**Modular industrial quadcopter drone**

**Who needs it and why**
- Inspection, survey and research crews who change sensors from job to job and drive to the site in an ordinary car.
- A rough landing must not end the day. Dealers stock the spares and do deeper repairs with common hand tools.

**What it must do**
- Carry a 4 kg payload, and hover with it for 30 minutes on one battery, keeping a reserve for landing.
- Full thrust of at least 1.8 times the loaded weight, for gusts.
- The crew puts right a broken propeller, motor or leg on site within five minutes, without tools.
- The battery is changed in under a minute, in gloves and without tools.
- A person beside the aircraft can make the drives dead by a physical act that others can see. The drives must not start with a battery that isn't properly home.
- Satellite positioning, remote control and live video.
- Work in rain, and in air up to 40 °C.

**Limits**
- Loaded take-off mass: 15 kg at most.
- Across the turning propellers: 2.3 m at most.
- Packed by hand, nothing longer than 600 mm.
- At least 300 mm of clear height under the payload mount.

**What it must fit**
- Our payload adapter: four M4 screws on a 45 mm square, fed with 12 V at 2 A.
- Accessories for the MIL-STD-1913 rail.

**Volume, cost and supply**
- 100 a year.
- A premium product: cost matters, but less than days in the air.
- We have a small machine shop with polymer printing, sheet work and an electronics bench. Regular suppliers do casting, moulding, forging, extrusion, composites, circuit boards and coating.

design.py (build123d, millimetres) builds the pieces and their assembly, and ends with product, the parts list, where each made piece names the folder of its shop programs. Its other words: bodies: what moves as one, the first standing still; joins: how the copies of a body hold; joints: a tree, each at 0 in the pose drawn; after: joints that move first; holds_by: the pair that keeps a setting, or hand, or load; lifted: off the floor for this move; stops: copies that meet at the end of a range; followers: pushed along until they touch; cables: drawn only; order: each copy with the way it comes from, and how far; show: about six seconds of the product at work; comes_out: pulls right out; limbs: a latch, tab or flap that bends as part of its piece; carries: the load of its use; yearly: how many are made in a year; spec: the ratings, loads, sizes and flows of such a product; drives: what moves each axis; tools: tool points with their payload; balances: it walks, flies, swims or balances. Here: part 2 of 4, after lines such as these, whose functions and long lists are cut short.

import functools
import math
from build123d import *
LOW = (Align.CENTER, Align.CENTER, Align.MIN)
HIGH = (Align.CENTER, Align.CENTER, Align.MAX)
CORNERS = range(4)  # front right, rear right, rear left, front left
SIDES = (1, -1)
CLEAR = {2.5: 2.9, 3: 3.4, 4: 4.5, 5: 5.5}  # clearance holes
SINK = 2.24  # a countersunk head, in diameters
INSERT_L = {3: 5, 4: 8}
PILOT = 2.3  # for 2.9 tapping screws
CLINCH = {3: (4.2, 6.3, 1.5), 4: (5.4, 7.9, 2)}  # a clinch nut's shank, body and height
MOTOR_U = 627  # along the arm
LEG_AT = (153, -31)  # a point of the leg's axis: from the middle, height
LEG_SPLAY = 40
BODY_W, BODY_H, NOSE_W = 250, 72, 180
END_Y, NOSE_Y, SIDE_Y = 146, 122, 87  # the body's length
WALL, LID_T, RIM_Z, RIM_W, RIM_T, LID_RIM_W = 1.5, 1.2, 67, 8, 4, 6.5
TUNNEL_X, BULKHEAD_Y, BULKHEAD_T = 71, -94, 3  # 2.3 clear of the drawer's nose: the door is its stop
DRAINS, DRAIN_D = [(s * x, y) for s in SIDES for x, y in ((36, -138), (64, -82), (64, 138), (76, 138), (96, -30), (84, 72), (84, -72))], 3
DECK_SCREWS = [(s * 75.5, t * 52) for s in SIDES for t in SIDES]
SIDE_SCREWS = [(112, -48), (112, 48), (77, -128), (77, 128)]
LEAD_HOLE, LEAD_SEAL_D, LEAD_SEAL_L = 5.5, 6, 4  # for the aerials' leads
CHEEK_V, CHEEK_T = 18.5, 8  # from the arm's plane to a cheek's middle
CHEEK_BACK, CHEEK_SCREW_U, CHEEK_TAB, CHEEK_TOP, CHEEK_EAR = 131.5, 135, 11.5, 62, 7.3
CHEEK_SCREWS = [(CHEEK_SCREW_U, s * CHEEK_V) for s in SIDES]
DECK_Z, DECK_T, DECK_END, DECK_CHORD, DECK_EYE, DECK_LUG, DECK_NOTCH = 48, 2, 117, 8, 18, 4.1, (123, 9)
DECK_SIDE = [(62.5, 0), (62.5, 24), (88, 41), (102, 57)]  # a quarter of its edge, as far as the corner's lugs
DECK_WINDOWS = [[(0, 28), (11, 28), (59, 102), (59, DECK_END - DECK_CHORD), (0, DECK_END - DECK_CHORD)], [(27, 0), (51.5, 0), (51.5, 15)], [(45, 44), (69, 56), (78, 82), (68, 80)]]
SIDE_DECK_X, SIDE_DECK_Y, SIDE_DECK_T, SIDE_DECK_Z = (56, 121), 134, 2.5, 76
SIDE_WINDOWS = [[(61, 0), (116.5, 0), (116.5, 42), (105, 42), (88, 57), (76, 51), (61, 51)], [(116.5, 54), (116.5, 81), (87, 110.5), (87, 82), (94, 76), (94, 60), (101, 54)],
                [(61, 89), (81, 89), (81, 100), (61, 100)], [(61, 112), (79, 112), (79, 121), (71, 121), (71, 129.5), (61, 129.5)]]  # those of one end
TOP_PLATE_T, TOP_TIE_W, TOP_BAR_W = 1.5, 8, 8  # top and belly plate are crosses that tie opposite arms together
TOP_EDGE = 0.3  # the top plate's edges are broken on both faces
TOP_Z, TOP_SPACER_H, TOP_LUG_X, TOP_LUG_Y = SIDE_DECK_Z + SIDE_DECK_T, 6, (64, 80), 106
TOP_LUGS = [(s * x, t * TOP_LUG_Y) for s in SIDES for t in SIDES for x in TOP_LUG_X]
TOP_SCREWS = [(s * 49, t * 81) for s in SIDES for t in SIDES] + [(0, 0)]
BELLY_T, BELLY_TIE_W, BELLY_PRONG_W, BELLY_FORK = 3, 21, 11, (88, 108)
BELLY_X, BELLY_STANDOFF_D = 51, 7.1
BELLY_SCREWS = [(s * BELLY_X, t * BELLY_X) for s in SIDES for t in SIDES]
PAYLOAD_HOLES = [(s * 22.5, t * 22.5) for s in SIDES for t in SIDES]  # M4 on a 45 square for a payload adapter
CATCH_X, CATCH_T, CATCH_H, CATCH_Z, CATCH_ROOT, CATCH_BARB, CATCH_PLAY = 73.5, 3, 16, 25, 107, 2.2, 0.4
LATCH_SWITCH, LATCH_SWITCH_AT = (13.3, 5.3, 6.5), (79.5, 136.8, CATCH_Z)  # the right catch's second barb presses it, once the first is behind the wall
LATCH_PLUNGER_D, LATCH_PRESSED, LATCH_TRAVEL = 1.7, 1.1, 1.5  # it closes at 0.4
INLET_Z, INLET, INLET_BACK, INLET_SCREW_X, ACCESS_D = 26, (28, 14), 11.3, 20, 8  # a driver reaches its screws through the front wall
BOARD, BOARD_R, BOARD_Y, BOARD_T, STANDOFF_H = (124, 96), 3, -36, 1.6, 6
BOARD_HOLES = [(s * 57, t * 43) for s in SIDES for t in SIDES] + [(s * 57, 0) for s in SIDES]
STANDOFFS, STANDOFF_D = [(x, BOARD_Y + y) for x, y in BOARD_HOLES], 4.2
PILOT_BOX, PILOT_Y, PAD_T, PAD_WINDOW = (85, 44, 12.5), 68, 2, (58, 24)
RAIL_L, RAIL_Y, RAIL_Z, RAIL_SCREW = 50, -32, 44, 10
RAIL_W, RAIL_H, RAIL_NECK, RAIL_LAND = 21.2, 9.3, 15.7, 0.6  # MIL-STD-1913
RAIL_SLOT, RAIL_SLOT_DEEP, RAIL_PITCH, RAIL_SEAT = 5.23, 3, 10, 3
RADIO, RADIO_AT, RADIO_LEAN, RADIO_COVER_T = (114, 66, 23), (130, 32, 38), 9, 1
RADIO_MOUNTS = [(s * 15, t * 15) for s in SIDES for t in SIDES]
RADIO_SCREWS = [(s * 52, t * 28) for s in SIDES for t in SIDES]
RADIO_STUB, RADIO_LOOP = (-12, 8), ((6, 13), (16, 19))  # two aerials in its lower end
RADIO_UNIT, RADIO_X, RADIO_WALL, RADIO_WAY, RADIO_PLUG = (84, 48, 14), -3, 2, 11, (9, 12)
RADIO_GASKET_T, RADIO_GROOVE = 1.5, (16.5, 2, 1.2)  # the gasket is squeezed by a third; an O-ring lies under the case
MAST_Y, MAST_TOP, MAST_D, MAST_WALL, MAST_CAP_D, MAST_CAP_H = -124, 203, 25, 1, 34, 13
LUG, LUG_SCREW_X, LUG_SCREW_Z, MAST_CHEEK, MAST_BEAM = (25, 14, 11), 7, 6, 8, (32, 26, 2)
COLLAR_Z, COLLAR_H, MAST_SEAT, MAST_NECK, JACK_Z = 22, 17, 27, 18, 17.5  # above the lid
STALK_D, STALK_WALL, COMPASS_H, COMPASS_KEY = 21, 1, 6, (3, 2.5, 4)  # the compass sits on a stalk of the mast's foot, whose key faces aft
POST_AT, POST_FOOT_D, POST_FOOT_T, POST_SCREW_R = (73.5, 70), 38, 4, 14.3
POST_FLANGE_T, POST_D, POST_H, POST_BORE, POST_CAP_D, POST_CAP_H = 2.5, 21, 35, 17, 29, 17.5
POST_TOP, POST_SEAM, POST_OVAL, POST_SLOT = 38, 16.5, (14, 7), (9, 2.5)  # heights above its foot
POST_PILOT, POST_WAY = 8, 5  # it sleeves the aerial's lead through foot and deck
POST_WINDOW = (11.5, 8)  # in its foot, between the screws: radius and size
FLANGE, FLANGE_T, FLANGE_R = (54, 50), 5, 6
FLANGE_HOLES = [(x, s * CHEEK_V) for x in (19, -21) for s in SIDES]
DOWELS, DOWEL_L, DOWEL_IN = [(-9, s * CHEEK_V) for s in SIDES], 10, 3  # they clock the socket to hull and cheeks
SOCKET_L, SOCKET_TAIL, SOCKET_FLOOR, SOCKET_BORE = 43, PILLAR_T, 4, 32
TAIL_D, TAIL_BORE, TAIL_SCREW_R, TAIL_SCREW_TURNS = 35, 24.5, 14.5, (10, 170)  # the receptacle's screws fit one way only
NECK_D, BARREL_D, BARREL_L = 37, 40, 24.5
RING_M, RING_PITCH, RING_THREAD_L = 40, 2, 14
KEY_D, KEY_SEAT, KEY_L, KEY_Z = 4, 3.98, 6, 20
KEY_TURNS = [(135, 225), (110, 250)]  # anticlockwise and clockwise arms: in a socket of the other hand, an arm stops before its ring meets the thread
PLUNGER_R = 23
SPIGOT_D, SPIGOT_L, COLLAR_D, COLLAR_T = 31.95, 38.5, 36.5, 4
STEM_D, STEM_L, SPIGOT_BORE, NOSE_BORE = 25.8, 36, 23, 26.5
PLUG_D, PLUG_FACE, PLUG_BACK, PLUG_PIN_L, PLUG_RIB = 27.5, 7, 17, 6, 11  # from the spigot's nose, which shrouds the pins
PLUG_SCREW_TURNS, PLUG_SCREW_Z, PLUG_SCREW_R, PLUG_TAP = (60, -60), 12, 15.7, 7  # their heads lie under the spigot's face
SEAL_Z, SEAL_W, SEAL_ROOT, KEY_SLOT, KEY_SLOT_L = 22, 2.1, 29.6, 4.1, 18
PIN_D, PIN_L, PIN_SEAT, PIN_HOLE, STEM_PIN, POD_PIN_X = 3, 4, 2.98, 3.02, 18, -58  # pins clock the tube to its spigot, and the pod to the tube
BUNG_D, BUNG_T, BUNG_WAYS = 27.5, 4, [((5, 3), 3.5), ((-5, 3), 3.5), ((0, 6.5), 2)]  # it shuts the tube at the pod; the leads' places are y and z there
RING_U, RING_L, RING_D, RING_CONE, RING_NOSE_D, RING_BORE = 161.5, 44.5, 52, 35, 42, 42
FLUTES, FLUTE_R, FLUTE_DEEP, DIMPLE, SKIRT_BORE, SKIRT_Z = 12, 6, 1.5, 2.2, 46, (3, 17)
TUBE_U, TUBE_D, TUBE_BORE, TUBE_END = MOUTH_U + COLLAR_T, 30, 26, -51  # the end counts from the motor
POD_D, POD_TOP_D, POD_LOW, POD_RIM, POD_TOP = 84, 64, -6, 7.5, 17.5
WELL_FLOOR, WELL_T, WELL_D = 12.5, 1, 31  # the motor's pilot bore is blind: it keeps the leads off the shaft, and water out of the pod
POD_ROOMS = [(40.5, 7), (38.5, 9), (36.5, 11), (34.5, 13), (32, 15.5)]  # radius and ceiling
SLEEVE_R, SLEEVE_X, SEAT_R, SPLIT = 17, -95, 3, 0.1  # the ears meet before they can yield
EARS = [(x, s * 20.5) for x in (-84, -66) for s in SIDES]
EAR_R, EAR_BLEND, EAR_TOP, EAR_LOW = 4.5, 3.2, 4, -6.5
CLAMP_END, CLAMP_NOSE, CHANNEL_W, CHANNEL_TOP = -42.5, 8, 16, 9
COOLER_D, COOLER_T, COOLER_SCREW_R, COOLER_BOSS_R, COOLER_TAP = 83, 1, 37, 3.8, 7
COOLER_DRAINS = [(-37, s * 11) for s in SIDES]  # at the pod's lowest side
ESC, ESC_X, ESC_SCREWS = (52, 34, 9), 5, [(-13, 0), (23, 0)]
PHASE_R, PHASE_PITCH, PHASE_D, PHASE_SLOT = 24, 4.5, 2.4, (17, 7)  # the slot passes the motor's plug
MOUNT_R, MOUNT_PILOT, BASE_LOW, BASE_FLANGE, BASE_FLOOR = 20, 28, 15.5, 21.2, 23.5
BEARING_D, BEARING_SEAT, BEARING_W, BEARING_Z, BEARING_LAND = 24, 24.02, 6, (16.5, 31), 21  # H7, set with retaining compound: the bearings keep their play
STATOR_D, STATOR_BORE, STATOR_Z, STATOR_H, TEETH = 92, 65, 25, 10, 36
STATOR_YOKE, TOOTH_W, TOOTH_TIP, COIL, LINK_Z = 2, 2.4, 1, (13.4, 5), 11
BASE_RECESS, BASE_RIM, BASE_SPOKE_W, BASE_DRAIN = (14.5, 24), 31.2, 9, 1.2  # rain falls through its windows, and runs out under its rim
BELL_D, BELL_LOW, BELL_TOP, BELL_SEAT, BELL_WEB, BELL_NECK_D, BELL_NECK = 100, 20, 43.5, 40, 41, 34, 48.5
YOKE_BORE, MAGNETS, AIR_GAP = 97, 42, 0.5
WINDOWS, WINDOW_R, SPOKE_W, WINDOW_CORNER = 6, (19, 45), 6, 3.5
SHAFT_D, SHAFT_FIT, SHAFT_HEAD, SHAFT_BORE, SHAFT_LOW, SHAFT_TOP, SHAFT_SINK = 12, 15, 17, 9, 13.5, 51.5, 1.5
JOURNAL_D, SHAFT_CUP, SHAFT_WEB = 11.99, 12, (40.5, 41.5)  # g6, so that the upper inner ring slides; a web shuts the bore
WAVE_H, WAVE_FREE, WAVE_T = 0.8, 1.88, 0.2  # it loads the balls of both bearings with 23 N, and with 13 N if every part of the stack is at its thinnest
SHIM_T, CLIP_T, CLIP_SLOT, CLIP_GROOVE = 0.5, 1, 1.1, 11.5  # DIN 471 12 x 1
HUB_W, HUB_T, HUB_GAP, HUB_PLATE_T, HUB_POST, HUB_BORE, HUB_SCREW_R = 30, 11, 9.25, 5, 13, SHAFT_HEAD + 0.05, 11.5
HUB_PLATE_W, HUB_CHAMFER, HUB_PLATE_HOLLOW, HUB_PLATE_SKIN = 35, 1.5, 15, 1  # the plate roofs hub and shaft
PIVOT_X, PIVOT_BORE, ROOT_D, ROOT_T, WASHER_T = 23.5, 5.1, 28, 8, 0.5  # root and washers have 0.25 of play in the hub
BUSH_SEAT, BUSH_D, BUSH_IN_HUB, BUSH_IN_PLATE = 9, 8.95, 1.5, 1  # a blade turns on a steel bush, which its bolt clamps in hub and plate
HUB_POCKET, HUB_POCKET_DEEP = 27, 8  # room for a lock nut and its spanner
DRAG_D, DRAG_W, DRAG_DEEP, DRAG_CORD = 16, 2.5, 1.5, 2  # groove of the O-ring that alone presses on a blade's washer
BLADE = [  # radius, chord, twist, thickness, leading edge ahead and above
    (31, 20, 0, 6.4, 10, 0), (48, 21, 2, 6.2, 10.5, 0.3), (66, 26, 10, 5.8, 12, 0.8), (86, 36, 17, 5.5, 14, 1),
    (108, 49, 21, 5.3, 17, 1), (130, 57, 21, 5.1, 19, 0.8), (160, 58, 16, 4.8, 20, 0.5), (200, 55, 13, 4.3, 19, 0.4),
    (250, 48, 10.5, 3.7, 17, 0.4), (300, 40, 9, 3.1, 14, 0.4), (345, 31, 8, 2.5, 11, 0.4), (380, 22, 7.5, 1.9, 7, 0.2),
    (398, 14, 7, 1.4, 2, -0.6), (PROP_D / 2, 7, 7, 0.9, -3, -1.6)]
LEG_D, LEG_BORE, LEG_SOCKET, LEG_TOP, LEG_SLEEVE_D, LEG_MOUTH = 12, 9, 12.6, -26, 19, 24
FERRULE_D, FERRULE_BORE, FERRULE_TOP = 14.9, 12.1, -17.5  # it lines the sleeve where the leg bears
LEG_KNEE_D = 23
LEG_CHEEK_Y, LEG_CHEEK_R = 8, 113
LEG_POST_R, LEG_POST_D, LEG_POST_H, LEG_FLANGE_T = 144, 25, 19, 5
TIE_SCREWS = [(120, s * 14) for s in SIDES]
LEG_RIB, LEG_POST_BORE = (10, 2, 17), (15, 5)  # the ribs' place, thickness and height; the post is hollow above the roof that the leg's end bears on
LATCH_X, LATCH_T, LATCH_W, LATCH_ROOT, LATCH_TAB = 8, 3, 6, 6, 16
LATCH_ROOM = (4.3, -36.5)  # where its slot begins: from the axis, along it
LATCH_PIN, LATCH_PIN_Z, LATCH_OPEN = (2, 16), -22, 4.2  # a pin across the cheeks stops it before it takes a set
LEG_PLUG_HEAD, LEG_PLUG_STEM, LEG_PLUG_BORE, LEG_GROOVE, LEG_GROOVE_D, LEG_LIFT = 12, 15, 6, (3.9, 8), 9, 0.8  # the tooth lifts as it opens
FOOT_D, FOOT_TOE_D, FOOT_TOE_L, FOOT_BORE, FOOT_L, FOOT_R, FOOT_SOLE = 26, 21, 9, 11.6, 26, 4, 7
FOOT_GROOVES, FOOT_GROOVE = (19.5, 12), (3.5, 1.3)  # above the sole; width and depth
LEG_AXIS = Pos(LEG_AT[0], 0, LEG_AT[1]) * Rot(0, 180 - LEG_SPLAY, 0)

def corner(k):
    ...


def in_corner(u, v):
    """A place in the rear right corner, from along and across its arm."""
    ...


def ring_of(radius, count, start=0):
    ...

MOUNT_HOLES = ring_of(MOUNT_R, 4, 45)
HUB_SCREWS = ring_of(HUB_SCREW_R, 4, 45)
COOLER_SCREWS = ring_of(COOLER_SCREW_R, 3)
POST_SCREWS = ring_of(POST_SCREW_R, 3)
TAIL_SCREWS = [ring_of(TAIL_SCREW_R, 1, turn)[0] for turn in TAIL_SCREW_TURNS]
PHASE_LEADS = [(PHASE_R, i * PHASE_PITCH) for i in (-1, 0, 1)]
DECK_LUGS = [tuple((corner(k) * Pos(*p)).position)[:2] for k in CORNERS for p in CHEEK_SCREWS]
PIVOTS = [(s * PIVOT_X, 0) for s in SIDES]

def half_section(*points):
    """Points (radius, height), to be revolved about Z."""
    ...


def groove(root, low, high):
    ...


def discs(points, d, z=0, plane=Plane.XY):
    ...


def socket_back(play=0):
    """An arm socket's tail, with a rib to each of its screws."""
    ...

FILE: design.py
def make_deck():
    """A cross with a tie at either end; each of its arms has two lugs for a corner's cheeks, and the arm's wires rise between them."""
    tip, (notch, notch_v) = CHEEK_SCREW_U + DECK_LUG, DECK_NOTCH
    lugs = [(tip - 4, -CHEEK_V - DECK_LUG - 1), (tip, -CHEEK_V - DECK_LUG), (tip, DECK_LUG - CHEEK_V), (notch, -notch_v)]
    lugs += [(u, -v) for u, v in reversed(lugs[1:])]
    with BuildSketch() as quarter:
        Polygon((0, 0), *DECK_SIDE, *[in_corner(*p) for p in lugs], (TUNNEL_X + 5, DECK_END), (0, DECK_END), align=None)
        for window in DECK_WINDOWS:
            Polygon(*window, align=None, mode=Mode.SUBTRACT)
    with BuildPart() as deck:
        with BuildSketch() as flat:
            add(quarter.sketch)
            mirror(about=Plane.YZ)
            mirror(about=Plane.XZ)
            bar = 6
            for s, long in ((-1, PAD_WINDOW[0] + 4), (1, PILOT_BOX[0] + 17)):  # the autopilot's pad is laid to these bars
                with Locations((0, PILOT_Y + s * (PAD_WINDOW[1] + bar) / 2)):
                    Rectangle(long, bar)
            fillet(flat.vertices(), 2)
            Circle(DECK_EYE / 2, mode=Mode.SUBTRACT)
            with Locations(*DECK_SCREWS):
                Circle(CLEAR[3] / 2, mode=Mode.SUBTRACT)
            with Locations(*DECK_LUGS):
                Circle(CLEAR[4] / 2, mode=Mode.SUBTRACT)
            with Locations(*STANDOFFS):
                Circle(STANDOFF_D / 2, mode=Mode.SUBTRACT)
        extrude(amount=DECK_T)
    return deck.part


def make_main_board():
    with BuildPart() as board:
        with BuildSketch():
            RectangleRounded(*BOARD, BOARD_R)
            with Locations(*BOARD_HOLES):
                Circle(1.6, mode=Mode.SUBTRACT)
        extrude(amount=BOARD_T)
    return board.part


def make_autopilot_pad():
    with BuildPart() as pad:
        with BuildSketch():
            RectangleRounded(PILOT_BOX[0] - 4, PILOT_BOX[1] - 4, 3)
            RectangleRounded(*PAD_WINDOW, 6, mode=Mode.SUBTRACT)
        extrude(amount=PAD_T)
    return pad.part


POST_HOLES = [(POST_AT[0] + x, s * POST_AT[1] + y) for s in SIDES for x, y in POST_SCREWS]  # at both ends, so that one deck suits both sides
DECK_NUTS = POST_HOLES + [at for at in TOP_LUGS if at[0] > 0]


def make_side_deck():
    (inner, outer), end = SIDE_DECK_X, SIDE_DECK_Y
    with BuildPart() as deck:
        with BuildSketch() as flat:
            Polygon((inner, -end), (84, -end), (84, 2 - NOSE_Y), (outer, 4 - SIDE_Y), (outer, SIDE_Y - 4), (84, NOSE_Y - 2), (84, end), (inner, end), align=None)
            fillet(flat.vertices(), 4)
            for window in SIDE_WINDOWS:
                with BuildSketch(mode=Mode.PRIVATE) as opening:
                    Polygon(*window, align=None)
                    mirror(about=Plane.XZ)
                    fillet(opening.vertices(), 2.5)
                add(opening.sketch, mode=Mode.SUBTRACT)
            with Locations(*SIDE_SCREWS):
                Circle(CLEAR[3] / 2, mode=Mode.SUBTRACT)
            with Locations(*[(POST_AT[0], s * POST_AT[1]) for s in SIDES]):
                Circle(POST_PILOT / 2, mode=Mode.SUBTRACT)
            with Locations(*DECK_NUTS):
                Circle(CLINCH[3][0] / 2, mode=Mode.SUBTRACT)
        extrude(amount=SIDE_DECK_T)
        with Locations(*[(x, y, SIDE_DECK_T) for x, y in SIDE_SCREWS]):
            CounterSinkHole(CLEAR[3] / 2, SINK * 1.5, SIDE_DECK_T, 90)
    return deck.part


def make_top_plate():
    inner, outer = TOP_LUG_X
    with BuildPart() as plate:
        with BuildSketch():
            for s in SIDES:
                SlotArc(Edge.make_line((-s * inner, -TOP_LUG_Y), (s * inner, TOP_LUG_Y)), TOP_TIE_W)
                SlotArc(Edge.make_line((-outer, s * TOP_LUG_Y), (outer, s * TOP_LUG_Y)), TOP_BAR_W)
        extrude(amount=TOP_PLATE_T)
        chamfer(plate.edges().filter_by(Plane.XY), TOP_EDGE)
        with Locations(*TOP_SCREWS, *TOP_LUGS):
            Hole(CLEAR[3] / 2)
    return plate.part


def make_belly_plate():
    """Each of its four ties ends in a fork, which lies under a leg's flange and is screwed to the corner's cheeks."""
    (r, y), (end, v), (stem, notch), half, prong = TIE_SCREWS[0], CHEEK_SCREWS[0], BELLY_FORK, BELLY_TIE_W / 2, BELLY_PRONG_W / 2
    edge = [(0, -half), (stem, -half), (r, -y - prong), (end, -v - prong), (end, prong - v), (r, prong - y), (notch, prong - y)]
    with BuildSketch() as tie:
        Polygon(*edge, *[(a, -b) for a, b in reversed(edge)], align=None)
        fillet(tie.vertices().filter_by(lambda p: stem <= p.X <= notch), 3)
        with Locations(*CHEEK_SCREWS):
            Circle(prong)
        with Locations(*TIE_SCREWS, *CHEEK_SCREWS):
            Circle(CLEAR[4] / 2, mode=Mode.SUBTRACT)
    with BuildPart() as plate:
        with BuildSketch() as flat:
            with Locations(*[corner(k) for k in CORNERS]):
                add(tie.sketch)
            fillet(flat.vertices().filter_by(lambda v: math.hypot(v.X, v.Y) < BELLY_TIE_W), 20)
            with Locations(*BELLY_SCREWS):
                Circle(BELLY_STANDOFF_D / 2, mode=Mode.SUBTRACT)
            with Locations(*PAYLOAD_HOLES):
                Circle(CLINCH[4][0] / 2, mode=Mode.SUBTRACT)
        extrude(amount=BELLY_T)
    return plate.part


def rail_section():
    bevel = (RAIL_W - RAIL_NECK) / 2
    low = RAIL_H - 2 * bevel - RAIL_LAND
    right = [(RAIL_NECK / 2, 0), (RAIL_NECK / 2, low), (RAIL_W / 2, low + bevel), (RAIL_W / 2, RAIL_H - bevel), (RAIL_NECK / 2, RAIL_H)]
    return right + [(-y, z) for y, z in reversed(right)]


RAIL_SLOTS = [RAIL_PITCH * i for i in range(-2, 3)]


def make_rail():
    with BuildPart() as rail:
        with BuildSketch(Plane.YZ):
            Polygon(*rail_section(), align=None)
        extrude(amount=RAIL_L / 2, both=True)
        with Locations(*[(x, 0, RAIL_H) for x in RAIL_SLOTS]):
            Box(RAIL_SLOT, RAIL_W + 1, RAIL_SLOT_DEEP, align=HIGH, mode=Mode.SUBTRACT)
        with Locations(*[(s * RAIL_SCREW, 0, RAIL_H) for s in SIDES]):
            CounterBoreHole(CLEAR[3] / 2, 3.25, RAIL_H - RAIL_SEAT, RAIL_H)
    return rail.part


def make_radio_case():
    long, wide, deep = RADIO
    with BuildPart() as case:
        with BuildSketch():
            RectangleRounded(long, wide, 5)
        extrude(amount=deep - RADIO_GASKET_T * 2 / 3)
        chamfer(case.edges().group_by(Axis.Z)[0], 1.5)
        with BuildSketch(Plane.XY.offset(RADIO_WALL)):
            RectangleRounded(long - 2 * RADIO_WALL, wide - 2 * RADIO_WALL, 3)
            with Locations(*RADIO_SCREWS):
                Circle(4, mode=Mode.SUBTRACT)
        extrude(amount=deep, mode=Mode.SUBTRACT)
        extrude(discs(RADIO_SCREWS, 5.8, deep), amount=-RADIO_GASKET_T)  # the cover seats on these
        extrude(discs(RADIO_SCREWS, PILOT, deep), amount=-10, mode=Mode.SUBTRACT)
        extrude(discs(RADIO_MOUNTS, CLEAR[3]), amount=RADIO_WALL, mode=Mode.SUBTRACT)
        Cylinder(RADIO_WAY / 2, RADIO_WALL, align=LOW, mode=Mode.SUBTRACT)
        lower_end = Plane.YZ.offset(long / 2)
        extrude(discs([RADIO_STUB], 3.1, plane=lower_end), amount=-RADIO_WALL, mode=Mode.SUBTRACT)
        extrude(discs(RADIO_LOOP, 2.2, plane=lower_end), amount=-RADIO_WALL, mode=Mode.SUBTRACT)
    return case.part


def make_radio_gasket():
    long, wide, _ = RADIO
    with BuildPart() as gasket:
        with BuildSketch():
            RectangleRounded(long, wide, 5)
            RectangleRounded(long - 2 * RADIO_WALL, wide - 2 * RADIO_WALL, 3, mode=Mode.SUBTRACT)
        extrude(amount=RADIO_GASKET_T)
    return gasket.part


def make_radio_cover():
    with BuildPart() as cover:
        with BuildSketch():
            RectangleRounded(*RADIO[:2], 5)
            with Locations(*RADIO_SCREWS):
                Circle(CLEAR[3] / 2, mode=Mode.SUBTRACT)
        extrude(amount=RADIO_COVER_T)
    return cover.part


# Mast and posts

MAST_TUBE_L = MAST_TOP - BODY_H - MAST_SEAT - 3
MAST_AERIAL = (MAST_D - 2 * MAST_WALL - 0.2, 45)
AERIAL_Z = MAST_SEAT + MAST_TUBE_L - MAST_AERIAL[1]  # the compass lies under it, 100 above the battery
COMPASS_Z = AERIAL_Z - COMPASS_H


def make_mast_foot():
    wide, deep, high = LUG
    with BuildPart() as foot:
        with BuildSketch(Plane.XZ.offset(deep / 2)):
            with Locations((0, high + 1)):
                Rectangle(wide, high + 0.7, align=(Align.CENTER, Align.MAX))
        extrude(amount=MAST_CHEEK)
        right = [(wide / 2, high), (wide / 2, high + 1), (MAST_NECK / 2, high + 3.5), (MAST_NECK / 2, COLLAR_Z)]
        with BuildSketch(Plane.XZ.offset(deep / 2 + MAST_CHEEK)):
            Polygon(*right, *[(-x, z) for x, z in reversed(right)], align=None)
        extrude(amount=-deep - MAST_CHEEK)
        r, top = MAST_CAP_D / 2, COLLAR_Z + COLLAR_H
        revolve(half_section((0, COLLAR_Z), (r - 2, COLLAR_Z), (r, COLLAR_Z + 2), (r, top - 1), (r - 1, top), (0, top)), Axis.Z)
        r = MAST_D / 2 + 0.15
        revolve(half_section((0, high), (2.75, high), (2.75, high + 3), (5, high + 4), (5, MAST_SEAT), (r, MAST_SEAT), (r, top - 0.6), (r + 0.6, top), (0, top)), Axis.Z, mode=Mode.SUBTRACT)
        outer, inner, (key_w, _, key_h) = STALK_D / 2, STALK_D / 2 - STALK_WALL, COMPASS_KEY
        with BuildSketch(Plane.XY.offset(MAST_SEAT)) as stalk:
            Circle(outer)
            Circle(inner, mode=Mode.SUBTRACT)
        extrude(amount=COMPASS_Z - MAST_SEAT)
        with BuildSketch(Plane.XY.offset(COMPASS_Z)):
            add(stalk.sketch_local)
            Rectangle(key_w, outer, align=(Align.CENTER, Align.MIN), mode=Mode.INTERSECT)
        extrude(amount=key_h)
        extrude(discs([(0, JACK_Z)], 4.6, plane=Plane.YZ), amount=wide, both=True, mode=Mode.SUBTRACT)
        extrude(discs([(s * LUG_SCREW_X, LUG_SCREW_Z) for s in SIDES], CLEAR[4], deep / 2, Plane.XZ), amount=MAST_CHEEK, mode=Mode.SUBTRACT)
    return foot.part


def make_mast_tube():
    with BuildPart() as tube:
        Cylinder(MAST_D / 2, MAST_TUBE_L, align=LOW)
        Hole(MAST_D / 2 - MAST_WALL)
    return tube.part


def make_mast_cap():
    r, bore = MAST_CAP_D / 2, MAST_D / 2 + 0.15
    with BuildPart() as cap:
        revolve(half_section((0, 0), (0, -3), (bore, -3), (bore, 0.6 - MAST_CAP_H), (bore + 0.6, -MAST_CAP_H), (r - 2, -MAST_CAP_H), (r, 2 - MAST_CAP_H), (r, 0)), Axis.Z)
        fillet(cap.edges().group_by(Axis.Z)[-1], 2)
        revolve(half_section((0, 0), (0, -1), (r - 7, -1), (r - 4, 0)), Axis.Z, mode=Mode.SUBTRACT)  # its top is dished
    return cap.part


def make_post_foot():
    with BuildPart() as foot:
        with BuildSketch():
            Circle(POST_FOOT_D / 2)
            Circle(POST_PILOT / 2, mode=Mode.SUBTRACT)
            with Locations(*POST_SCREWS):
                Circle(CLEAR[3] / 2, mode=Mode.SUBTRACT)
            with PolarLocations(0, len(POST_SCREWS), 60):
                SlotArc(Edge.make_circle(POST_WINDOW[0], start_angle=-12, end_angle=12), POST_WINDOW[1], mode=Mode.SUBTRACT)
        extrude(amount=POST_FOOT_T)
    return foot.part


def make_post():
    r, flange, pilot, low = POST_D / 2, POST_FOOT_D / 2, POST_PILOT / 2 - 0.2, 0.2 - POST_FOOT_T - SIDE_DECK_T
    with BuildPart() as post:
        revolve(half_section((POST_WAY / 2, low), (pilot - 0.4, low), (pilot, low + 0.4), (pilot, 0), (flange, 0), (flange, POST_FLANGE_T), (r, POST_FLANGE_T),
                             (r, POST_H - 0.6), (r - 0.6, POST_H), (POST_BORE / 2, POST_H), (POST_BORE / 2, 6), (POST_WAY / 2, 6)), Axis.Z)
        revolve(groove(POST_D - 1, POST_SEAM, POST_SEAM + 0.8), Axis.Z, mode=Mode.SUBTRACT)
        with Locations(*[(x, y, POST_FLANGE_T) for x, y in POST_SCREWS]):
            CounterSinkHole(CLEAR[3] / 2, SINK * 1.5, POST_FLANGE_T, 90)
    return post.part


def make_post_cap():
    r, bore, low = POST_CAP_D / 2, POST_D / 2 + 0.15, POST_TOP - POST_CAP_H
    with BuildPart() as cap:
        revolve(half_section((0, POST_TOP), (0, POST_H), (bore, POST_H), (bore, low), (r - 1.5, low), (r, low + 1.5), (r, POST_TOP - 3), (r - 3, POST_TOP)), Axis.Z)
        for turn, size, lie in ((0, POST_OVAL, 0), (180, POST_OVAL, 0), (90, POST_SLOT, 90), (270, POST_SLOT, 90)):  # recesses in its faces and sides
            with BuildSketch(Plane.XZ.rotated((0, 0, turn)).offset(bore + 1.5)), Locations((0, (low + POST_TOP) / 2)):
                SlotOverall(*size, rotation=lie)
            extrude(amount=r - bore, mode=Mode.SUBTRACT)
    return cap.part


# Arm coupling

THREAD_Z = SOCKET_L - RING_THREAD_L
SOCKET_OUT = [(RING_M / 2 - 1.5, SOCKET_L), (RING_M / 2, SOCKET_L - 1.5), (RING_M / 2, THREAD_Z), (NECK_D / 2, THREAD_Z - 1.5),
              (NECK_D / 2, BARREL_L + 1.5), (BARREL_D / 2, BARREL_L), (BARREL_D / 2, FLANGE_T)]
SOCKET_IN = [(SOCKET_BORE / 2 + 0.6, SOCKET_L), (SOCKET_BORE / 2, SOCKET_L - 1.5), (SOCKET_BORE / 2, SOCKET_FLOOR),
             (TAIL_BORE / 2, SOCKET_FLOOR), (TAIL_BORE / 2, -SOCKET_TAIL)]


def keyed_socket(turns):
    with BuildPart() as socket:
        revolve(half_section(*SOCKET_OUT, (TAIL_D / 2, 0), (TAIL_D / 2, -SOCKET_TAIL), *reversed(SOCKET_IN)), Axis.Z)
        with BuildSketch():
            RectangleRounded(*FLANGE, FLANGE_R)
            Circle(SOCKET_BORE / 2 + 1, mode=Mode.SUBTRACT)
            with Locations((PLUNGER_R, 0)):
                Circle(2, mode=Mode.SUBTRACT)
        extrude(amount=FLANGE_T)
        extrude(socket_back(), amount=-SOCKET_TAIL)
        Hole(TAIL_BORE / 2)
        with Locations(*FLANGE_HOLES):
            Hole(CLEAR[4] / 2)
        extrude(discs(DOWELS, PIN_SEAT), amount=DOWEL_IN + 0.3, mode=Mode.SUBTRACT)
        extrude(discs(TAIL_SCREWS, 2.5, -SOCKET_TAIL), amount=SOCKET_TAIL + SOCKET_FLOOR, mode=Mode.SUBTRACT)
        for turn in turns:
            extrude(discs([(0, KEY_Z)], KEY_SEAT, plane=Plane.YZ.rotated((0, 0, turn))), amount=BARREL_D, mode=Mode.SUBTRACT)
    return socket.part


def make_arm_socket():
    return keyed_socket(KEY_TURNS[0])


def make_arm_socket_clockwise():
    return keyed_socket(KEY_TURNS[1])


SPIGOT_END = SPIGOT_L + COLLAR_T + STEM_L
SPIGOT_NOSE = [(SPIGOT_D / 2 - 0.6, 0), (SPIGOT_D / 2, 1.5), (SPIGOT_D / 2, SPIGOT_L), (COLLAR_D / 2, SPIGOT_L), (COLLAR_D / 2, SPIGOT_L + COLLAR_T)]
SPIGOT_STEM = [(STEM_D / 2 - 0.5, SPIGOT_END), (STEM_D / 2, SPIGOT_END - 0.5), (STEM_D / 2, SPIGOT_L + COLLAR_T)]
SPIGOT_IN = [(PLUG_D / 2 + 0.4, 0), (PLUG_D / 2, 0.4), (PLUG_D / 2, PLUG_BACK), (NOSE_BORE / 2, PLUG_BACK), (NOSE_BORE / 2, SPIGOT_L - 2),
             (SPIGOT_BORE / 2, SPIGOT_L), (SPIGOT_BORE / 2, SPIGOT_END)]
STEM_PIN_Z = SPIGOT_L + COLLAR_T + STEM_PIN
PLUG_SINK = SINK * 2.5 + SPIGOT_D - 2 * PLUG_SCREW_R


def plug_screw(turn, radius=PLUG_SCREW_R):
    """On the spigot's nose: z outward."""
    return Rot(0, 0, turn) * Pos(radius, 0, PLUG_SCREW_Z) * Rot(0, 90, 0)


def spigot_slots(turns):
    """Angle and length: one slot for each key pin, and a short one for the plug's rib."""
    return [(turn, KEY_SLOT_L) for turn in turns] + [(180, PLUG_RIB)]


def keyed_spigot(turns):
    with BuildPart() as spigot:
        revolve(half_section(*SPIGOT_NOSE, *reversed(SPIGOT_STEM), *reversed(SPIGOT_IN)), Axis.Z)
        revolve(groove(SEAL_ROOT, SEAL_Z, SEAL_Z + SEAL_W), Axis.Z, mode=Mode.SUBTRACT)
        for turn, length in spigot_slots(turns):
            with Locations(Rot(0, 0, turn) * Pos(SPIGOT_D / 2, 0)):
                Box(10, KEY_SLOT, length, align=LOW, mode=Mode.SUBTRACT)
        with Locations(*[plug_screw(turn, SPIGOT_D / 2) for turn in PLUG_SCREW_TURNS]):
            CounterSinkHole(CLEAR[2.5] / 2, PLUG_SINK / 2, 4, 90)
        extrude(discs([(0, STEM_PIN_Z)], PIN_HOLE, plane=Plane.YZ), amount=STEM_D, mode=Mode.SUBTRACT)
    return spigot.part


def make_arm_spigot():
    return keyed_spigot(KEY_TURNS[0])


def make_arm_spigot_clockwise():
    return keyed_spigot(KEY_TURNS[1])


def make_tube_bung():
    """The leads are threaded through it before they get their plug, and the tube squeezes it onto them; x is across the pod, and y up."""
    with BuildPart() as bung:
        with BuildSketch():
            Circle(BUNG_D / 2)
            for at, d in BUNG_WAYS:
                with Locations(at):
                    Circle(d / 2, mode=Mode.SUBTRACT)
        extrude(amount=BUNG_T)
    return bung.part


RING_LIP = TUBE_U - RING_U
RING_THREAD = (RING_LIP - 5 - RING_THREAD_L, RING_LIP - 5)
RING_OUT = [(RING_D / 2 - 0.5, 0), (RING_D / 2, 0.5), (RING_D / 2, RING_CONE), (RING_NOSE_D / 2, RING_L)]
RING_IN = [(RING_BORE / 2, 0), (RING_BORE / 2, RING_THREAD[0] - 1), (RING_M / 2, RING_THREAD[0]), (RING_M / 2, RING_THREAD[1]),
           (RING_M / 2 + 0.5, RING_THREAD[1]), (RING_M / 2 + 0.5, RING_LIP), (TUBE_D / 2 + 0.3, RING_LIP), (TUBE_D / 2 + 0.3, RING_L)]
FLUTE_AT = ring_of(RING_D / 2 + FLUTE_R - FLUTE_DEEP, FLUTES, 180 / FLUTES)
DIMPLE_AT = ring_of(PLUNGER_R, FLUTES)


def make_lock_ring():
    with BuildPart() as ring:
        revolve(half_section(*RING_OUT, *reversed(RING_IN)), Axis.Z)
        revolve(half_section((0, SKIRT_Z[0]), (SKIRT_BORE / 2, SKIRT_Z[0]), (SKIRT_BORE / 2, SKIRT_Z[1]), (0, SKIRT_Z[1])), Axis.Z, mode=Mode.SUBTRACT)
        extrude(discs(FLUTE_AT, 2 * FLUTE_R), amount=RING_L, mode=Mode.SUBTRACT)
        with Locations(*DIMPLE_AT):
            Cone(DIMPLE / 2, 0, DIMPLE / 2, align=LOW, mode=Mode.SUBTRACT)
    return ring.part


# Motor pod

def eared_plan(end, z, rim=0):
    """The tube clamp from above, with two ears a side; with a rim, it blends into the pod."""
    with BuildSketch(Plane.XY.offset(z)) as plan:
        with Locations(((SLEEVE_X + end) / 2, 0)):
            Rectangle(end - SLEEVE_X, 2 * SLEEVE_R)
        with Locations(*[(x, y / 2) for x, y in EARS]):
            Rectangle(2 * EAR_R, abs(EARS[0][1]))
        with Locations(*EARS):
            Circle(EAR_R)
        if rim:
            Circle(rim / 2)
        roots = [v for v in plan.vertices() if abs(abs(v.Y) - SLEEVE_R) < 0.01 and SLEEVE_X + 1 < v.X < end - 1]
        fillet(roots, EAR_BLEND)
    return plan.sketch


@functools.cache
def tube_seat():
    with BuildPart() as seat:
        extrude(discs([(0, 0)], TUBE_D, SLEEVE_X - 1, Plane.YZ), amount=TUBE_END + SEAT_R - SLEEVE_X + 1)
        fillet(seat.edges().group_by(Axis.X)[-1], SEAT_R)
    return seat.part

def phase_slot(more=0):
    with BuildSketch() as slot:
        with Locations((PHASE_R, 0)):
            SlotOverall(PHASE_SLOT[0] + more, PHASE_SLOT[1] + more, rotation=90)
    return slot.sketch


def make_motor_pod():
    with BuildPart() as neck:
        extrude(discs([(0, 0)], 2 * SLEEVE_R, SLEEVE_X, Plane.YZ), amount=-SLEEVE_X - POD_TOP_D / 2 + 8)
        split(bisect_by=Plane.XY.offset(EAR_TOP))
        extrude(eared_plan(-POD_TOP_D / 2, SPLIT, POD_D), amount=EAR_TOP - SPLIT)
    with BuildPart() as pod:
        revolve(half_section((0, POD_LOW), (POD_D / 2, POD_LOW), (POD_D / 2, POD_RIM), (POD_TOP_D / 2, POD_TOP), (0, POD_TOP)), Axis.Z)
        add(neck.part)
        add(tube_seat(), mode=Mode.SUBTRACT)
        for (radius, ceiling), (_, floor) in zip(POD_ROOMS, [(0, POD_LOW)] + POD_ROOMS):
            with BuildSketch(Plane.XY.offset(floor)) as room:
                Circle(radius)
                if radius > COOLER_SCREW_R - COOLER_BOSS_R:
                    with Locations(*COOLER_SCREWS):
                        Circle(COOLER_BOSS_R if floor == POD_LOW else COOLER_BOSS_R + 0.5, mode=Mode.SUBTRACT)
                    fillet(room.vertices(), EAR_BLEND)
            extrude(amount=ceiling - floor, mode=Mode.SUBTRACT)
        with BuildSketch(Plane.XY.offset(POD_LOW)):  # the wires' way from the tube
            with Locations(((TUBE_END - 6 - 20) / 2, 0)):
                RectangleRounded(-TUBE_END + 6 - 20, CHANNEL_W, EAR_BLEND)
        extrude(amount=CHANNEL_TOP - POD_LOW, mode=Mode.SUBTRACT)
        extrude(discs([(0, 0)], WELL_D, WELL_FLOOR - WELL_T), amount=POD_TOP - WELL_FLOOR + WELL_T)
        extrude(discs([(0, 0)], MOUNT_PILOT + 0.05, WELL_FLOOR), amount=POD_TOP, mode=Mode.SUBTRACT)
        extrude(phase_slot(), amount=POD_TOP, mode=Mode.SUBTRACT)
        with Locations(*MOUNT_HOLES):
            Hole(CLEAR[4] / 2)
        with Locations(*EARS):
            Hole(CLEAR[3] / 2)
        with Locations((POD_PIN_X, 0)):
            Hole(PIN_SEAT / 2)
        extrude(discs(COOLER_SCREWS, 3, POD_LOW), amount=COOLER_TAP + 1.5, mode=Mode.SUBTRACT)
    return pod.part


def make_pod_clamp():
    with BuildPart() as clamp:
        extrude(discs([(0, 0)], 2 * SLEEVE_R, SLEEVE_X, Plane.YZ), amount=CLAMP_END - SLEEVE_X)
        fillet(clamp.edges().group_by(Axis.X)[-1], CLAMP_NOSE)
        split(bisect_by=Plane.XY.offset(EAR_LOW), keep=Keep.BOTTOM)
        extrude(eared_plan(CLAMP_END, EAR_LOW), amount=-SPLIT - EAR_LOW)
        add(tube_seat(), mode=Mode.SUBTRACT)
        with Locations(*EARS):
            Hole(1.5)
    return clamp.part


def make_cooling_plate():
    with BuildPart() as plate:
        with BuildSketch():
            Circle(COOLER_D / 2)
            with Locations(*COOLER_SCREWS, *ESC_SCREWS):
                Circle(CLEAR[3] / 2, mode=Mode.SUBTRACT)
            with Locations(*COOLER_DRAINS):
                Circle(DRAIN_D / 2, mode=Mode.SUBTRACT)
        extrude(amount=COOLER_T)
    return plate.part


# Motor

BASE_TOP = BEARING_Z[1] + BEARING_W
BASE_UNDER = [(MOUNT_PILOT / 2 - 0.4, BASE_LOW), (MOUNT_PILOT / 2, BASE_LOW + 0.4), (MOUNT_PILOT / 2, POD_TOP), (BASE_RECESS[1], POD_TOP), (BASE_RECESS[1], POD_TOP + BASE_DRAIN),
              (POD_TOP_D / 2, POD_TOP + BASE_DRAIN), (STATOR_BORE / 2, BELL_LOW), (STATOR_BORE / 2, STATOR_Z - 2), (STATOR_BORE / 2 + 1, STATOR_Z - 1)]
BASE_OUT = [(BASE_RECESS[0], BASE_TOP), (BASE_RECESS[0], STATOR_Z + STATOR_H), (STATOR_BORE / 2 - 0.45, STATOR_Z + STATOR_H), (STATOR_BORE / 2 - 0.025, STATOR_Z + STATOR_H - 0.45),
            (STATOR_BORE / 2 - 0.025, STATOR_Z), (STATOR_BORE / 2 + 1, STATOR_Z)]
BASE_UPPER = [(BEARING_SEAT / 2 + 0.4, BASE_TOP), (BEARING_SEAT / 2, BASE_TOP - 0.4), (BEARING_SEAT / 2, BEARING_Z[1]), (BEARING_LAND / 2, BEARING_Z[1])]
BASE_LOWER = [(BEARING_SEAT / 2 + 0.4, BASE_LOW), (BEARING_SEAT / 2, BASE_LOW + 0.4), (BEARING_SEAT / 2, BEARING_Z[0] + BEARING_W), (BEARING_LAND / 2, BEARING_Z[0] + BEARING_W)]


def make_motor_base():
    inner, outer = BASE_RECESS
    with BuildSketch(Plane.XY.offset(POD_TOP)) as windows:  # one of them passes the phase plug
        Circle(BASE_RIM)
        Circle(inner + 1, mode=Mode.SUBTRACT)
        for turn in (45, 135):
            Rectangle(STATOR_BORE, BASE_SPOKE_W, rotation=turn, mode=Mode.SUBTRACT)
        fillet(windows.vertices(), EAR_BLEND)
    with BuildPart() as base:
        revolve(half_section(*BASE_UNDER, *reversed(BASE_OUT), *BASE_UPPER, *reversed(BASE_LOWER)), Axis.Z)
        revolve(half_section((inner, BASE_FLOOR), (outer, BASE_FLOOR), (outer, BASE_FLANGE), (BASE_RIM, BASE_FLANGE), (BASE_RIM, BASE_TOP), (inner, BASE_TOP)), Axis.Z, mode=Mode.SUBTRACT)
        extrude(windows.sketch, amount=BASE_FLOOR - POD_TOP, mode=Mode.SUBTRACT)
        with Locations(*MOUNT_HOLES):
            Hole(2)
    return base.part


BELL_LIP = BELL_SEAT - 2.5
BELL_UPPER = [(BELL_NECK_D / 2, BELL_NECK), (BELL_NECK_D / 2, BELL_TOP), (BELL_D / 2 - 1, BELL_TOP), (BELL_D / 2, BELL_TOP - 1)]
BELL_RIM = [(YOKE_BORE / 2 - 0.45, BELL_LIP), (YOKE_BORE / 2 - 0.03, BELL_LIP + 0.4), (YOKE_BORE / 2 - 0.03, BELL_SEAT), (BELL_D / 2, BELL_SEAT)]
BELL_UNDER = [(YOKE_BORE / 2 - 2, BELL_LIP), (YOKE_BORE / 2 - 2, BELL_WEB), (SHAFT_FIT / 2, BELL_WEB)]
BELL_IN = [(SHAFT_HEAD / 2 + 0.05, BELL_NECK), (SHAFT_HEAD / 2 + 0.05, BELL_NECK - SHAFT_SINK), (SHAFT_FIT / 2 + 0.3, BELL_NECK - SHAFT_SINK), (SHAFT_FIT / 2, BELL_NECK - SHAFT_SINK - 0.3)]


def make_motor_bell():
    with BuildSketch(Plane.XY.offset(BELL_LIP)) as windows:
        Circle(WINDOW_R[1])
        Circle(WINDOW_R[0], mode=Mode.SUBTRACT)
        for i in range(WINDOWS // 2):
            Rectangle(BELL_D, SPOKE_W, rotation=360 * i / WINDOWS, mode=Mode.SUBTRACT)
        fillet(windows.vertices(), WINDOW_CORNER)
    with BuildPart() as bell:
        revolve(half_section(*BELL_UPPER, *reversed(BELL_RIM), *BELL_UNDER, *reversed(BELL_IN)), Axis.Z)
        extrude(windows.sketch, amount=BELL_NECK - BELL_LIP, mode=Mode.SUBTRACT)
        with Locations(*HUB_SCREWS):
            Hole(1.5)
    return bell.part


CLIP_Z = BEARING_Z[0] - SHIM_T - CLIP_T
SHAFT_OUT = [(JOURNAL_D / 2 - 0.4, SHAFT_LOW), (JOURNAL_D / 2, SHAFT_LOW + 0.4), (JOURNAL_D / 2, BASE_TOP + WAVE_H), (SHAFT_FIT / 2 - 0.3, BASE_TOP + WAVE_H),
             (SHAFT_FIT / 2 + 0.02, BASE_TOP + WAVE_H + 0.8), (SHAFT_FIT / 2 + 0.02, BELL_NECK - SHAFT_SINK), (SHAFT_HEAD / 2, BELL_NECK - SHAFT_SINK), (SHAFT_HEAD / 2, SHAFT_TOP - 0.4),
             (SHAFT_HEAD / 2 - 0.4, SHAFT_TOP)]


def make_motor_shaft():
    low, top = SHAFT_WEB
    with BuildPart() as shaft:
        revolve(half_section(*SHAFT_OUT, (SHAFT_CUP / 2, SHAFT_TOP), (SHAFT_CUP / 2, top), (0, top), (0, low), (SHAFT_BORE / 2, low), (SHAFT_BORE / 2, SHAFT_LOW)), Axis.Z)
        revolve(groove(CLIP_GROOVE, CLIP_Z, CLIP_Z + CLIP_SLOT), Axis.Z, mode=Mode.SUBTRACT)
    return shaft.part


@functools.cache
def make_stator():
    yoke, tips = STATOR_BORE / 2 + STATOR_YOKE, STATOR_D / 2 - TOOTH_TIP
    with BuildPart() as stator:
        with BuildSketch():
            Circle(STATOR_D / 2)
            Circle(tips, mode=Mode.SUBTRACT)
            with PolarLocations(STATOR_D / 2, TEETH, 180 / TEETH):
                Rectangle(4, 1.8, mode=Mode.SUBTRACT)
            with PolarLocations((yoke + tips) / 2, TEETH):
                Rectangle(tips - yoke + 1, TOOTH_W)
            Circle(yoke)
            Circle(STATOR_BORE / 2, mode=Mode.SUBTRACT)
        extrude(amount=STATOR_H)
    return stator.part


def make_windings():
    """Copper fills 45 % of these coils."""
    inner, outer = STATOR_BORE / 2 + STATOR_YOKE + 0.5, STATOR_D / 2 - TOOTH_TIP - 0.3
    with BuildPart() as coil:
        with BuildSketch(Plane.YZ.offset(inner)):
            with Locations((0, STATOR_H / 2)):
                SlotOverall(*COIL, rotation=90)
                Rectangle(TOOTH_W, STATOR_H, mode=Mode.SUBTRACT)
        extrude(amount=outer - inner)
    with BuildPart() as windings:
        with BuildSketch(Plane.XY.offset(LINK_Z)):  # the ring of phase links, and the tab for its three leads
            Circle(inner + 1)
            Circle(inner - 1.5, mode=Mode.SUBTRACT)
            with Locations((PHASE_R - 2, 0)):
                Rectangle(inner - PHASE_R + 1.5, 13, align=(Align.MIN, Align.CENTER))
        extrude(amount=1)
        with PolarLocations(0, TEETH):
            add(coil.part)
    return windings.part


def make_magnet_ring():
    with BuildPart() as ring:
        with BuildSketch(Plane.XY.offset(STATOR_Z)):
            Circle(YOKE_BORE / 2 + 0.5)
            Circle(STATOR_D / 2 + AIR_GAP, mode=Mode.SUBTRACT)
            with PolarLocations(YOKE_BORE / 2 - 1, MAGNETS):
                Rectangle(4, 1.7, mode=Mode.SUBTRACT)
        extrude(amount=STATOR_H)
        revolve(half_section((YOKE_BORE / 2, BELL_LOW), (BELL_D / 2 - 0.5, BELL_LOW), (BELL_D / 2, BELL_LOW + 0.5), (BELL_D / 2, BELL_SEAT), (YOKE_BORE / 2, BELL_SEAT)), Axis.Z)
    return ring.part


# Propeller

def make_propeller_hub():
    with BuildPart() as hub:
        with BuildSketch():
            SlotCenterToCenter(2 * PIVOT_X, HUB_W)
        extrude(amount=HUB_T)
        with BuildSketch(Plane.XY.offset(HUB_T)):
            Rectangle(2 * HUB_POST, HUB_W)
            with Locations(*PIVOTS):
                Circle(ROOT_D / 2 + 0.5, mode=Mode.SUBTRACT)
        extrude(amount=HUB_GAP)
        extrude(discs(PIVOTS, HUB_POCKET), amount=HUB_POCKET_DEEP, mode=Mode.SUBTRACT)
        Hole(HUB_BORE / 2)
        with Locations(*HUB_SCREWS):
            Hole(CLEAR[3] / 2)
        with Locations(*[(x, y, HUB_T) for x, y in PIVOTS]):
            CounterBoreHole(PIVOT_BORE / 2, BUSH_SEAT / 2, BUSH_IN_HUB, HUB_T)
    return hub.part


BUSH_L = BUSH_IN_HUB + HUB_GAP + BUSH_IN_PLATE
BUSH_OUT = [(BUSH_D / 2 - 0.2, BUSH_L), (BUSH_D / 2, BUSH_L - 0.2), (BUSH_D / 2, 0)]


def make_blade_bush():
    with BuildPart() as bush:
        revolve(half_section(*BUSH_OUT, (PIVOT_BORE / 2, 0), (PIVOT_BORE / 2, BUSH_L)), Axis.Z)
    return bush.part


def make_hub_plate():
    with BuildPart() as plate:
        with BuildSketch():
            SlotCenterToCenter(2 * PIVOT_X, HUB_PLATE_W)
        extrude(amount=HUB_PLATE_T)
        chamfer(plate.edges().group_by(Axis.Z)[-1], HUB_CHAMFER)
        Cylinder(HUB_PLATE_HOLLOW / 2, HUB_PLATE_T - HUB_PLATE_SKIN, align=LOW, mode=Mode.SUBTRACT)
        with Locations(*[(x, y, HUB_PLATE_T) for x, y in HUB_SCREWS]):
            CounterSinkHole(CLEAR[3] / 2, SINK * 1.5, HUB_PLATE_T, 90)
        with Locations(*[(x, y, HUB_PLATE_T) for x, y in PIVOTS]):
            CounterSinkHole(PIVOT_BORE / 2, SINK * 2.5, HUB_PLATE_T, 90)
        with BuildSketch():
            with Locations(*PIVOTS):
                Circle((DRAG_D + DRAG_W) / 2)
                Circle((DRAG_D - DRAG_W) / 2, mode=Mode.SUBTRACT)
        extrude(amount=DRAG_DEEP, mode=Mode.SUBTRACT)
        extrude(discs(PIVOTS, BUSH_SEAT), amount=BUSH_IN_PLATE, mode=Mode.SUBTRACT)
    return plate.part


def aerofoil(radius, chord, twist, thick, ahead, above):
    """A blade section; it is oval near the root and cambered from the shoulder on."""
    blend = min(max((radius - 48) / 50, 0), 1)
    c, s = math.cos(math.radians(twist)), math.sin(math.radians(twist))
    sides = []
    for face in SIDES:
        points = []
        for i in range(9):
            t = (1 - math.cos(math.pi * i / 8)) / 2
            half = thick * ((1 - blend) * math.sqrt(t * (1 - t)) + blend * 1.3 * math.sqrt(t) * (1 - t))
            up = blend * 0.14 * chord * t * (1 - t) + face * half
            points.append((radius - PIVOT_X, ahead - t * chord * c - up * s, above - t * chord * s + up * c))
        sides.append(Edge.make_spline(points, parameters=list(range(9))))
    return Wire(sides)


@functools.cache
def make_blade():
    """The anticlockwise blade, about its bolt."""
    with BuildPart() as blade:
        add(Solid.make_loft([aerofoil(*row) for row in BLADE]))
        Cylinder(ROOT_D / 2, ROOT_T)
        Hole(BUSH_SEAT / 2)
    return blade.part


def make_blade_clockwise():
    with BuildPart() as blade:
        add(mirror(make_blade(), Plane.XZ, mode=Mode.PRIVATE))
    return blade.part


# Leg

TOOTH = (LEG_TOP + LEG_GROOVE[0] + LEG_LIFT, LEG_TOP + LEG_GROOVE[1] - 0.3)
TOOTH_X = LEG_GROOVE_D / 2 + 0.3
LATCH_PIN_X = LATCH_X + LATCH_T + (LATCH_ROOT - LATCH_PIN_Z) * math.tan(math.radians(LATCH_OPEN)) + LATCH_PIN[0] / 2
FERRULE_L = LEG_MOUTH - FERRULE_TOP
FERRULE_IN = [(FERRULE_BORE / 2 + 0.6, FERRULE_L), (FERRULE_BORE / 2, FERRULE_L - 1), (FERRULE_BORE / 2, 0)]


def make_leg_sleeve():
    """About the leg's axis; its flange lies against the hull."""
    r, knee, out, tip = LEG_SLEEVE_D / 2, LEG_KNEE_D / 2, LATCH_X + LATCH_T, LEG_TOP + 1
    seat = Plane(LEG_AXIS.inverse())
    under_flange = lambda radius: tuple(seat.from_local_coords((radius, 0, 1 - LEG_FLANGE_T)))[::2]
    with BuildPart() as sleeve:
        with BuildSketch(seat) as flange:
            Polygon((106, -9), (116, -19.5), (124, -23.5), (139, -23.5), (149, -17), (149, 17), (139, 23.5), (124, 23.5), (116, 19.5), (106, 9), align=None)
            fillet(flange.vertices(), 4)
            with Locations(*TIE_SCREWS):
                Circle(CLEAR[4] / 2, mode=Mode.SUBTRACT)
            with Locations(*[(CHEEK_BACK + CHEEK_TAB / 2, s * (CHEEK_V + 1)) for s in SIDES]):  # the cheeks' tabs locate it
                Rectangle(CHEEK_TAB + 0.4, CHEEK_T + 2.4, mode=Mode.SUBTRACT)
        extrude(amount=-LEG_FLANGE_T)
        extrude(discs([(LEG_POST_R, 0)], LEG_POST_D, 0, seat), amount=-LEG_POST_H)
        loft([discs([(LEG_POST_R, 0)], LEG_POST_D, -LEG_POST_H, seat), discs([(LEG_AT[0] + 2, 0)], 20, LEG_AT[1] - 1, seat)])
        revolve(half_section((0, LEG_TOP - 7), (knee - 3, LEG_TOP - 7), (knee, LEG_TOP - 3), (knee, LATCH_ROOT), (r, LEG_MOUTH - 6), (r, LEG_MOUTH - 0.6), (r - 0.6, LEG_MOUTH), (0, LEG_MOUTH)), Axis.Z)
        with BuildSketch(Plane.XZ):  # cheeks, with the eyes of the latch's pin
            Polygon((0, LATCH_PIN_Z + 12), under_flange(LEG_POST_R), under_flange(LEG_CHEEK_R), (out, LEG_TOP - 7), (LATCH_PIN_X, LATCH_PIN_Z - 2), (LATCH_PIN_X, LATCH_PIN_Z + 2),
                    (LATCH_X, LATCH_PIN_Z + 12), align=None)
            with Locations((LATCH_PIN_X, LATCH_PIN_Z)):
                Circle(LATCH_PIN[0] + 0.5)
                Circle(LATCH_PIN[0] / 2 + 0.05, mode=Mode.SUBTRACT)
        extrude(amount=LEG_CHEEK_Y, both=True)
        extrude(discs([(LEG_POST_R - 3, 0)], LEG_POST_BORE[0], 0, seat), amount=-LEG_POST_BORE[1], mode=Mode.SUBTRACT)
        bore, lined = LEG_SOCKET / 2, FERRULE_D / 2 + 0.1
        revolve(half_section((0, LEG_TOP), (bore - 1.4, LEG_TOP), (bore, LEG_TOP + 2.2), (bore, FERRULE_TOP), (lined, FERRULE_TOP), (lined, LEG_MOUTH - 0.3), (lined + 0.3, LEG_MOUTH),
                             (0, LEG_MOUTH)), Axis.Z, mode=Mode.SUBTRACT)
        # the latch lies over a slot; its tooth has a ramp toward the mouth
        with BuildSketch(Plane.YZ.offset(LATCH_ROOM[0])) as slot:
            with Locations((0, LATCH_ROOT)):
                Rectangle(LATCH_W + 1, LATCH_ROOT - LATCH_ROOM[1], align=(Align.CENTER, Align.MAX))
            fillet(slot.vertices().group_by(Axis.Y)[0], 1.5)
        extrude(amount=20, mode=Mode.SUBTRACT)
        with BuildSketch(Plane.XZ):
            Polygon((LATCH_X, LATCH_ROOT + 8), (LATCH_X, TOOTH[1]), (TOOTH_X + 1.6, TOOTH[1]), (TOOTH_X, TOOTH[0] + 0.6), (TOOTH_X, TOOTH[0]), (bore + 0.5, TOOTH[0]),
                    (bore + 0.5, tip - 1), (out, tip - 2), (out, LATCH_ROOT), (out + 1, LATCH_ROOT + 2), (out + 1, LATCH_ROOT + 6), align=None)
            with Locations(Pos(out - 1, tip - 1) * Rot(0, 0, -LEG_SPLAY) * Pos(LATCH_TAB / 2 - 2.5, 0)):  # finger tab
                SlotOverall(LATCH_TAB, 3.6)
        extrude(amount=LATCH_W / 2, both=True)
    return sleeve.part


def make_leg_ferrule():
    with BuildPart() as ferrule:
        revolve(half_section(*FERRULE_IN, (FERRULE_D / 2, 0), (FERRULE_D / 2, FERRULE_L)), Axis.Z)
    return ferrule.part


LEG_PLUG_OUT = [(LEG_BORE / 2 - 0.6, LEG_PLUG_HEAD + LEG_PLUG_STEM), (LEG_BORE / 2 - 0.1, LEG_PLUG_HEAD + LEG_PLUG_STEM - 0.5), (LEG_BORE / 2 - 0.1, LEG_PLUG_HEAD),
                (LEG_D / 2, LEG_PLUG_HEAD), (LEG_D / 2, 2.5), (LEG_D / 2 - 1.5, 0)]


def make_leg_plug():
    with BuildPart() as plug:
        revolve(half_section(*LEG_PLUG_OUT, (0, 0), (0, LEG_PLUG_HEAD + LEG_PLUG_STEM)), Axis.Z)
        extrude(discs([(0, 0)], LEG_PLUG_BORE, LEG_GROOVE[1]), amount=LEG_PLUG_HEAD + LEG_PLUG_STEM, mode=Mode.SUBTRACT)
        revolve(groove(LEG_GROOVE_D, *LEG_GROOVE), Axis.Z, mode=Mode.SUBTRACT)
    return plug.part


def make_foot():
    r, toe, (wide, deep) = FOOT_D / 2, FOOT_TOE_D / 2, FOOT_GROOVE
    grooves = [(x, dz - z) for z in FOOT_GROOVES for x, dz in ((r, -wide / 2), (r - deep, -0.5), (r - deep, 0.5), (r, wide / 2))]
    with BuildPart() as foot:
        revolve(half_section((0, 0), (0, -FOOT_SOLE), (FOOT_BORE / 2, -FOOT_SOLE), (FOOT_BORE / 2, 0.6 - FOOT_L), (FOOT_BORE / 2 + 0.6, -FOOT_L), (r - 2.5, -FOOT_L), (r, 2.5 - FOOT_L),
                             *grooves, (r, -FOOT_TOE_L), (toe, 0)), Axis.Z)
        fillet(foot.edges().group_by(Axis.Z)[-1], FOOT_R)
    return foot.part


# Bought parts

def make_tube(outside, bore, length):
    with BuildPart() as tube:
        Cylinder(outside / 2, length, align=LOW)
        Hole(bore / 2)
    return tube.part


def make_screw(kind, d, length):
    """ISO 4762 cap, ISO 7380 button, ISO 10642 countersunk or pan-head tapping screw."""
    r, tip = d / 2, 0.12 * d
    shank = [(0, -length), (r - tip, -length), (r, tip - length)] if kind != "tapping" else [(0, -length), (0.1 * d, -length), (r, 0.8 * d - length)]
    head = {"cap": [(r, 0), (0.92 * d, 0), (0.92 * d, 0.9 * d), (0.83 * d, d), (0, d)],
            "button": [(r, 0), (0.95 * d, 0), (0.95 * d, 0.09 * d), (0.83 * d, 0.29 * d), (0.62 * d, 0.45 * d), (0.39 * d, 0.55 * d), (0, 0.55 * d)],
            "sunk": [(r, r - SINK * r), (SINK * r, 0), (0, 0)],
            "tapping": [(r, 0), (0.95 * d, 0), (0.95 * d, 0.48 * d), (0.62 * d, 0.83 * d), (0, 0.83 * d)]}[kind]
    with BuildPart() as screw:
        revolve(half_section(*shank, *head), Axis.Z)
        with BuildSketch(Plane.XY.offset(head[-1][1])):
            if kind == "tapping":
                Rectangle(d, 0.2 * d)
                Rectangle(0.2 * d, d)
            else:
                RegularPolygon((0.4 if kind == "cap" else 0.32) * d, 6, major_radius=False)
        extrude(amount=-0.38 * d, mode=Mode.SUBTRACT)
    return screw.part


def make_nut(d, flats, high, collar=0):
    with BuildPart() as nut:
        with BuildSketch():
            RegularPolygon(flats / 2, 6, major_radius=False)
        extrude(amount=high)
        if collar:
            Cylinder(0.46 * flats, high + collar, align=LOW)
        Hole(d / 2)
    return nut.part


def make_clinch_nut(d):
    shank, body, high = CLINCH[d]
    with BuildPart() as nut:
        revolve(half_section((d / 2, -0.9), (shank / 2, -0.9), (shank / 2, 0), (body / 2, 0), (body / 2, high), (d / 2, high)), Axis.Z)
    return nut.part


def make_lead_seal(*ways):
    """A slit plug that grips the leads; each way is a place and a diameter."""
    with BuildPart() as seal:
        Cylinder(LEAD_SEAL_D / 2, LEAD_SEAL_L, align=HIGH)
        for at, d in ways:
            extrude(discs([at], d), amount=-LEAD_SEAL_L, mode=Mode.SUBTRACT)
    return seal.part


def make_insert(d):
    with BuildPart() as insert:
        Cylinder((d + 1) / 2, INSERT_L[d], align=HIGH)
        Hole(d / 2)
    return insert.part


def make_phase_bush():
    """It is slit, and is laid round the leads once their plug is through; its collar lies under the pod's roof, and its top stands clear of the rain on it."""
    with BuildPart() as bush:
        extrude(phase_slot(), amount=POD_TOP + 3 - POD_ROOMS[-1][1])
        extrude(phase_slot(2), amount=-1)
        with Locations(*PHASE_LEADS):
            Hole(PHASE_D / 2)
    return bush.part


def make_access_plug():
    """A blind grommet, in a wall whose outer face is z = 0."""
    r = ACCESS_D / 2
    with BuildPart() as plug:
        revolve(half_section((0, 1), (r + 1.5, 1), (r + 1.5, 0), (r, 0), (r, -WALL), (r + 0.6, -WALL), (r - 0.6, -WALL - 1.5), (r - 1.5, -WALL - 1.5), (r - 1.5, 0), (0, 0)), Axis.Z)
    return plug.part


def make_compass():
    """Its notch takes the stalk's key, and the aerial's lead passes through its middle."""
    wide, deep, high = COMPASS_KEY
    with BuildPart() as compass:
        add(make_tube(MAST_AERIAL[0], 5, COMPASS_H))
        with Locations((0, MAST_AERIAL[0] / 2)):
            Box(wide + 0.2, deep, high + 0.5, align=(Align.CENTER, Align.MAX, Align.MIN), mode=Mode.SUBTRACT)
    return compass.part


def make_latch_switch():
    with BuildPart() as switch:
        Box(*LATCH_SWITCH, align=HIGH)
        Cylinder(LATCH_PLUNGER_D / 2 + 0.05, 2.5, align=HIGH, mode=Mode.SUBTRACT)
    return switch.part


def make_latch_plunger():
    with BuildPart() as plunger:
        with Locations((0, 0, LATCH_SWITCH_AT[0] - CATCH_X - CATCH_T - CATCH_BARB)):
            Cylinder(LATCH_PLUNGER_D / 2, 2.7, align=HIGH)
        fillet(plunger.edges().group_by(Axis.Z)[-1], 0.6)
    return plunger.part


def make_pin(d, length):
    """ISO 2338."""
    with BuildPart() as pin:
        Cylinder(d / 2, length, align=LOW)
        chamfer(pin.edges().filter_by(GeomType.CIRCLE), d / 10)
    return pin.part


ARM_TUBE_L = MOTOR_U + TUBE_END - TUBE_U
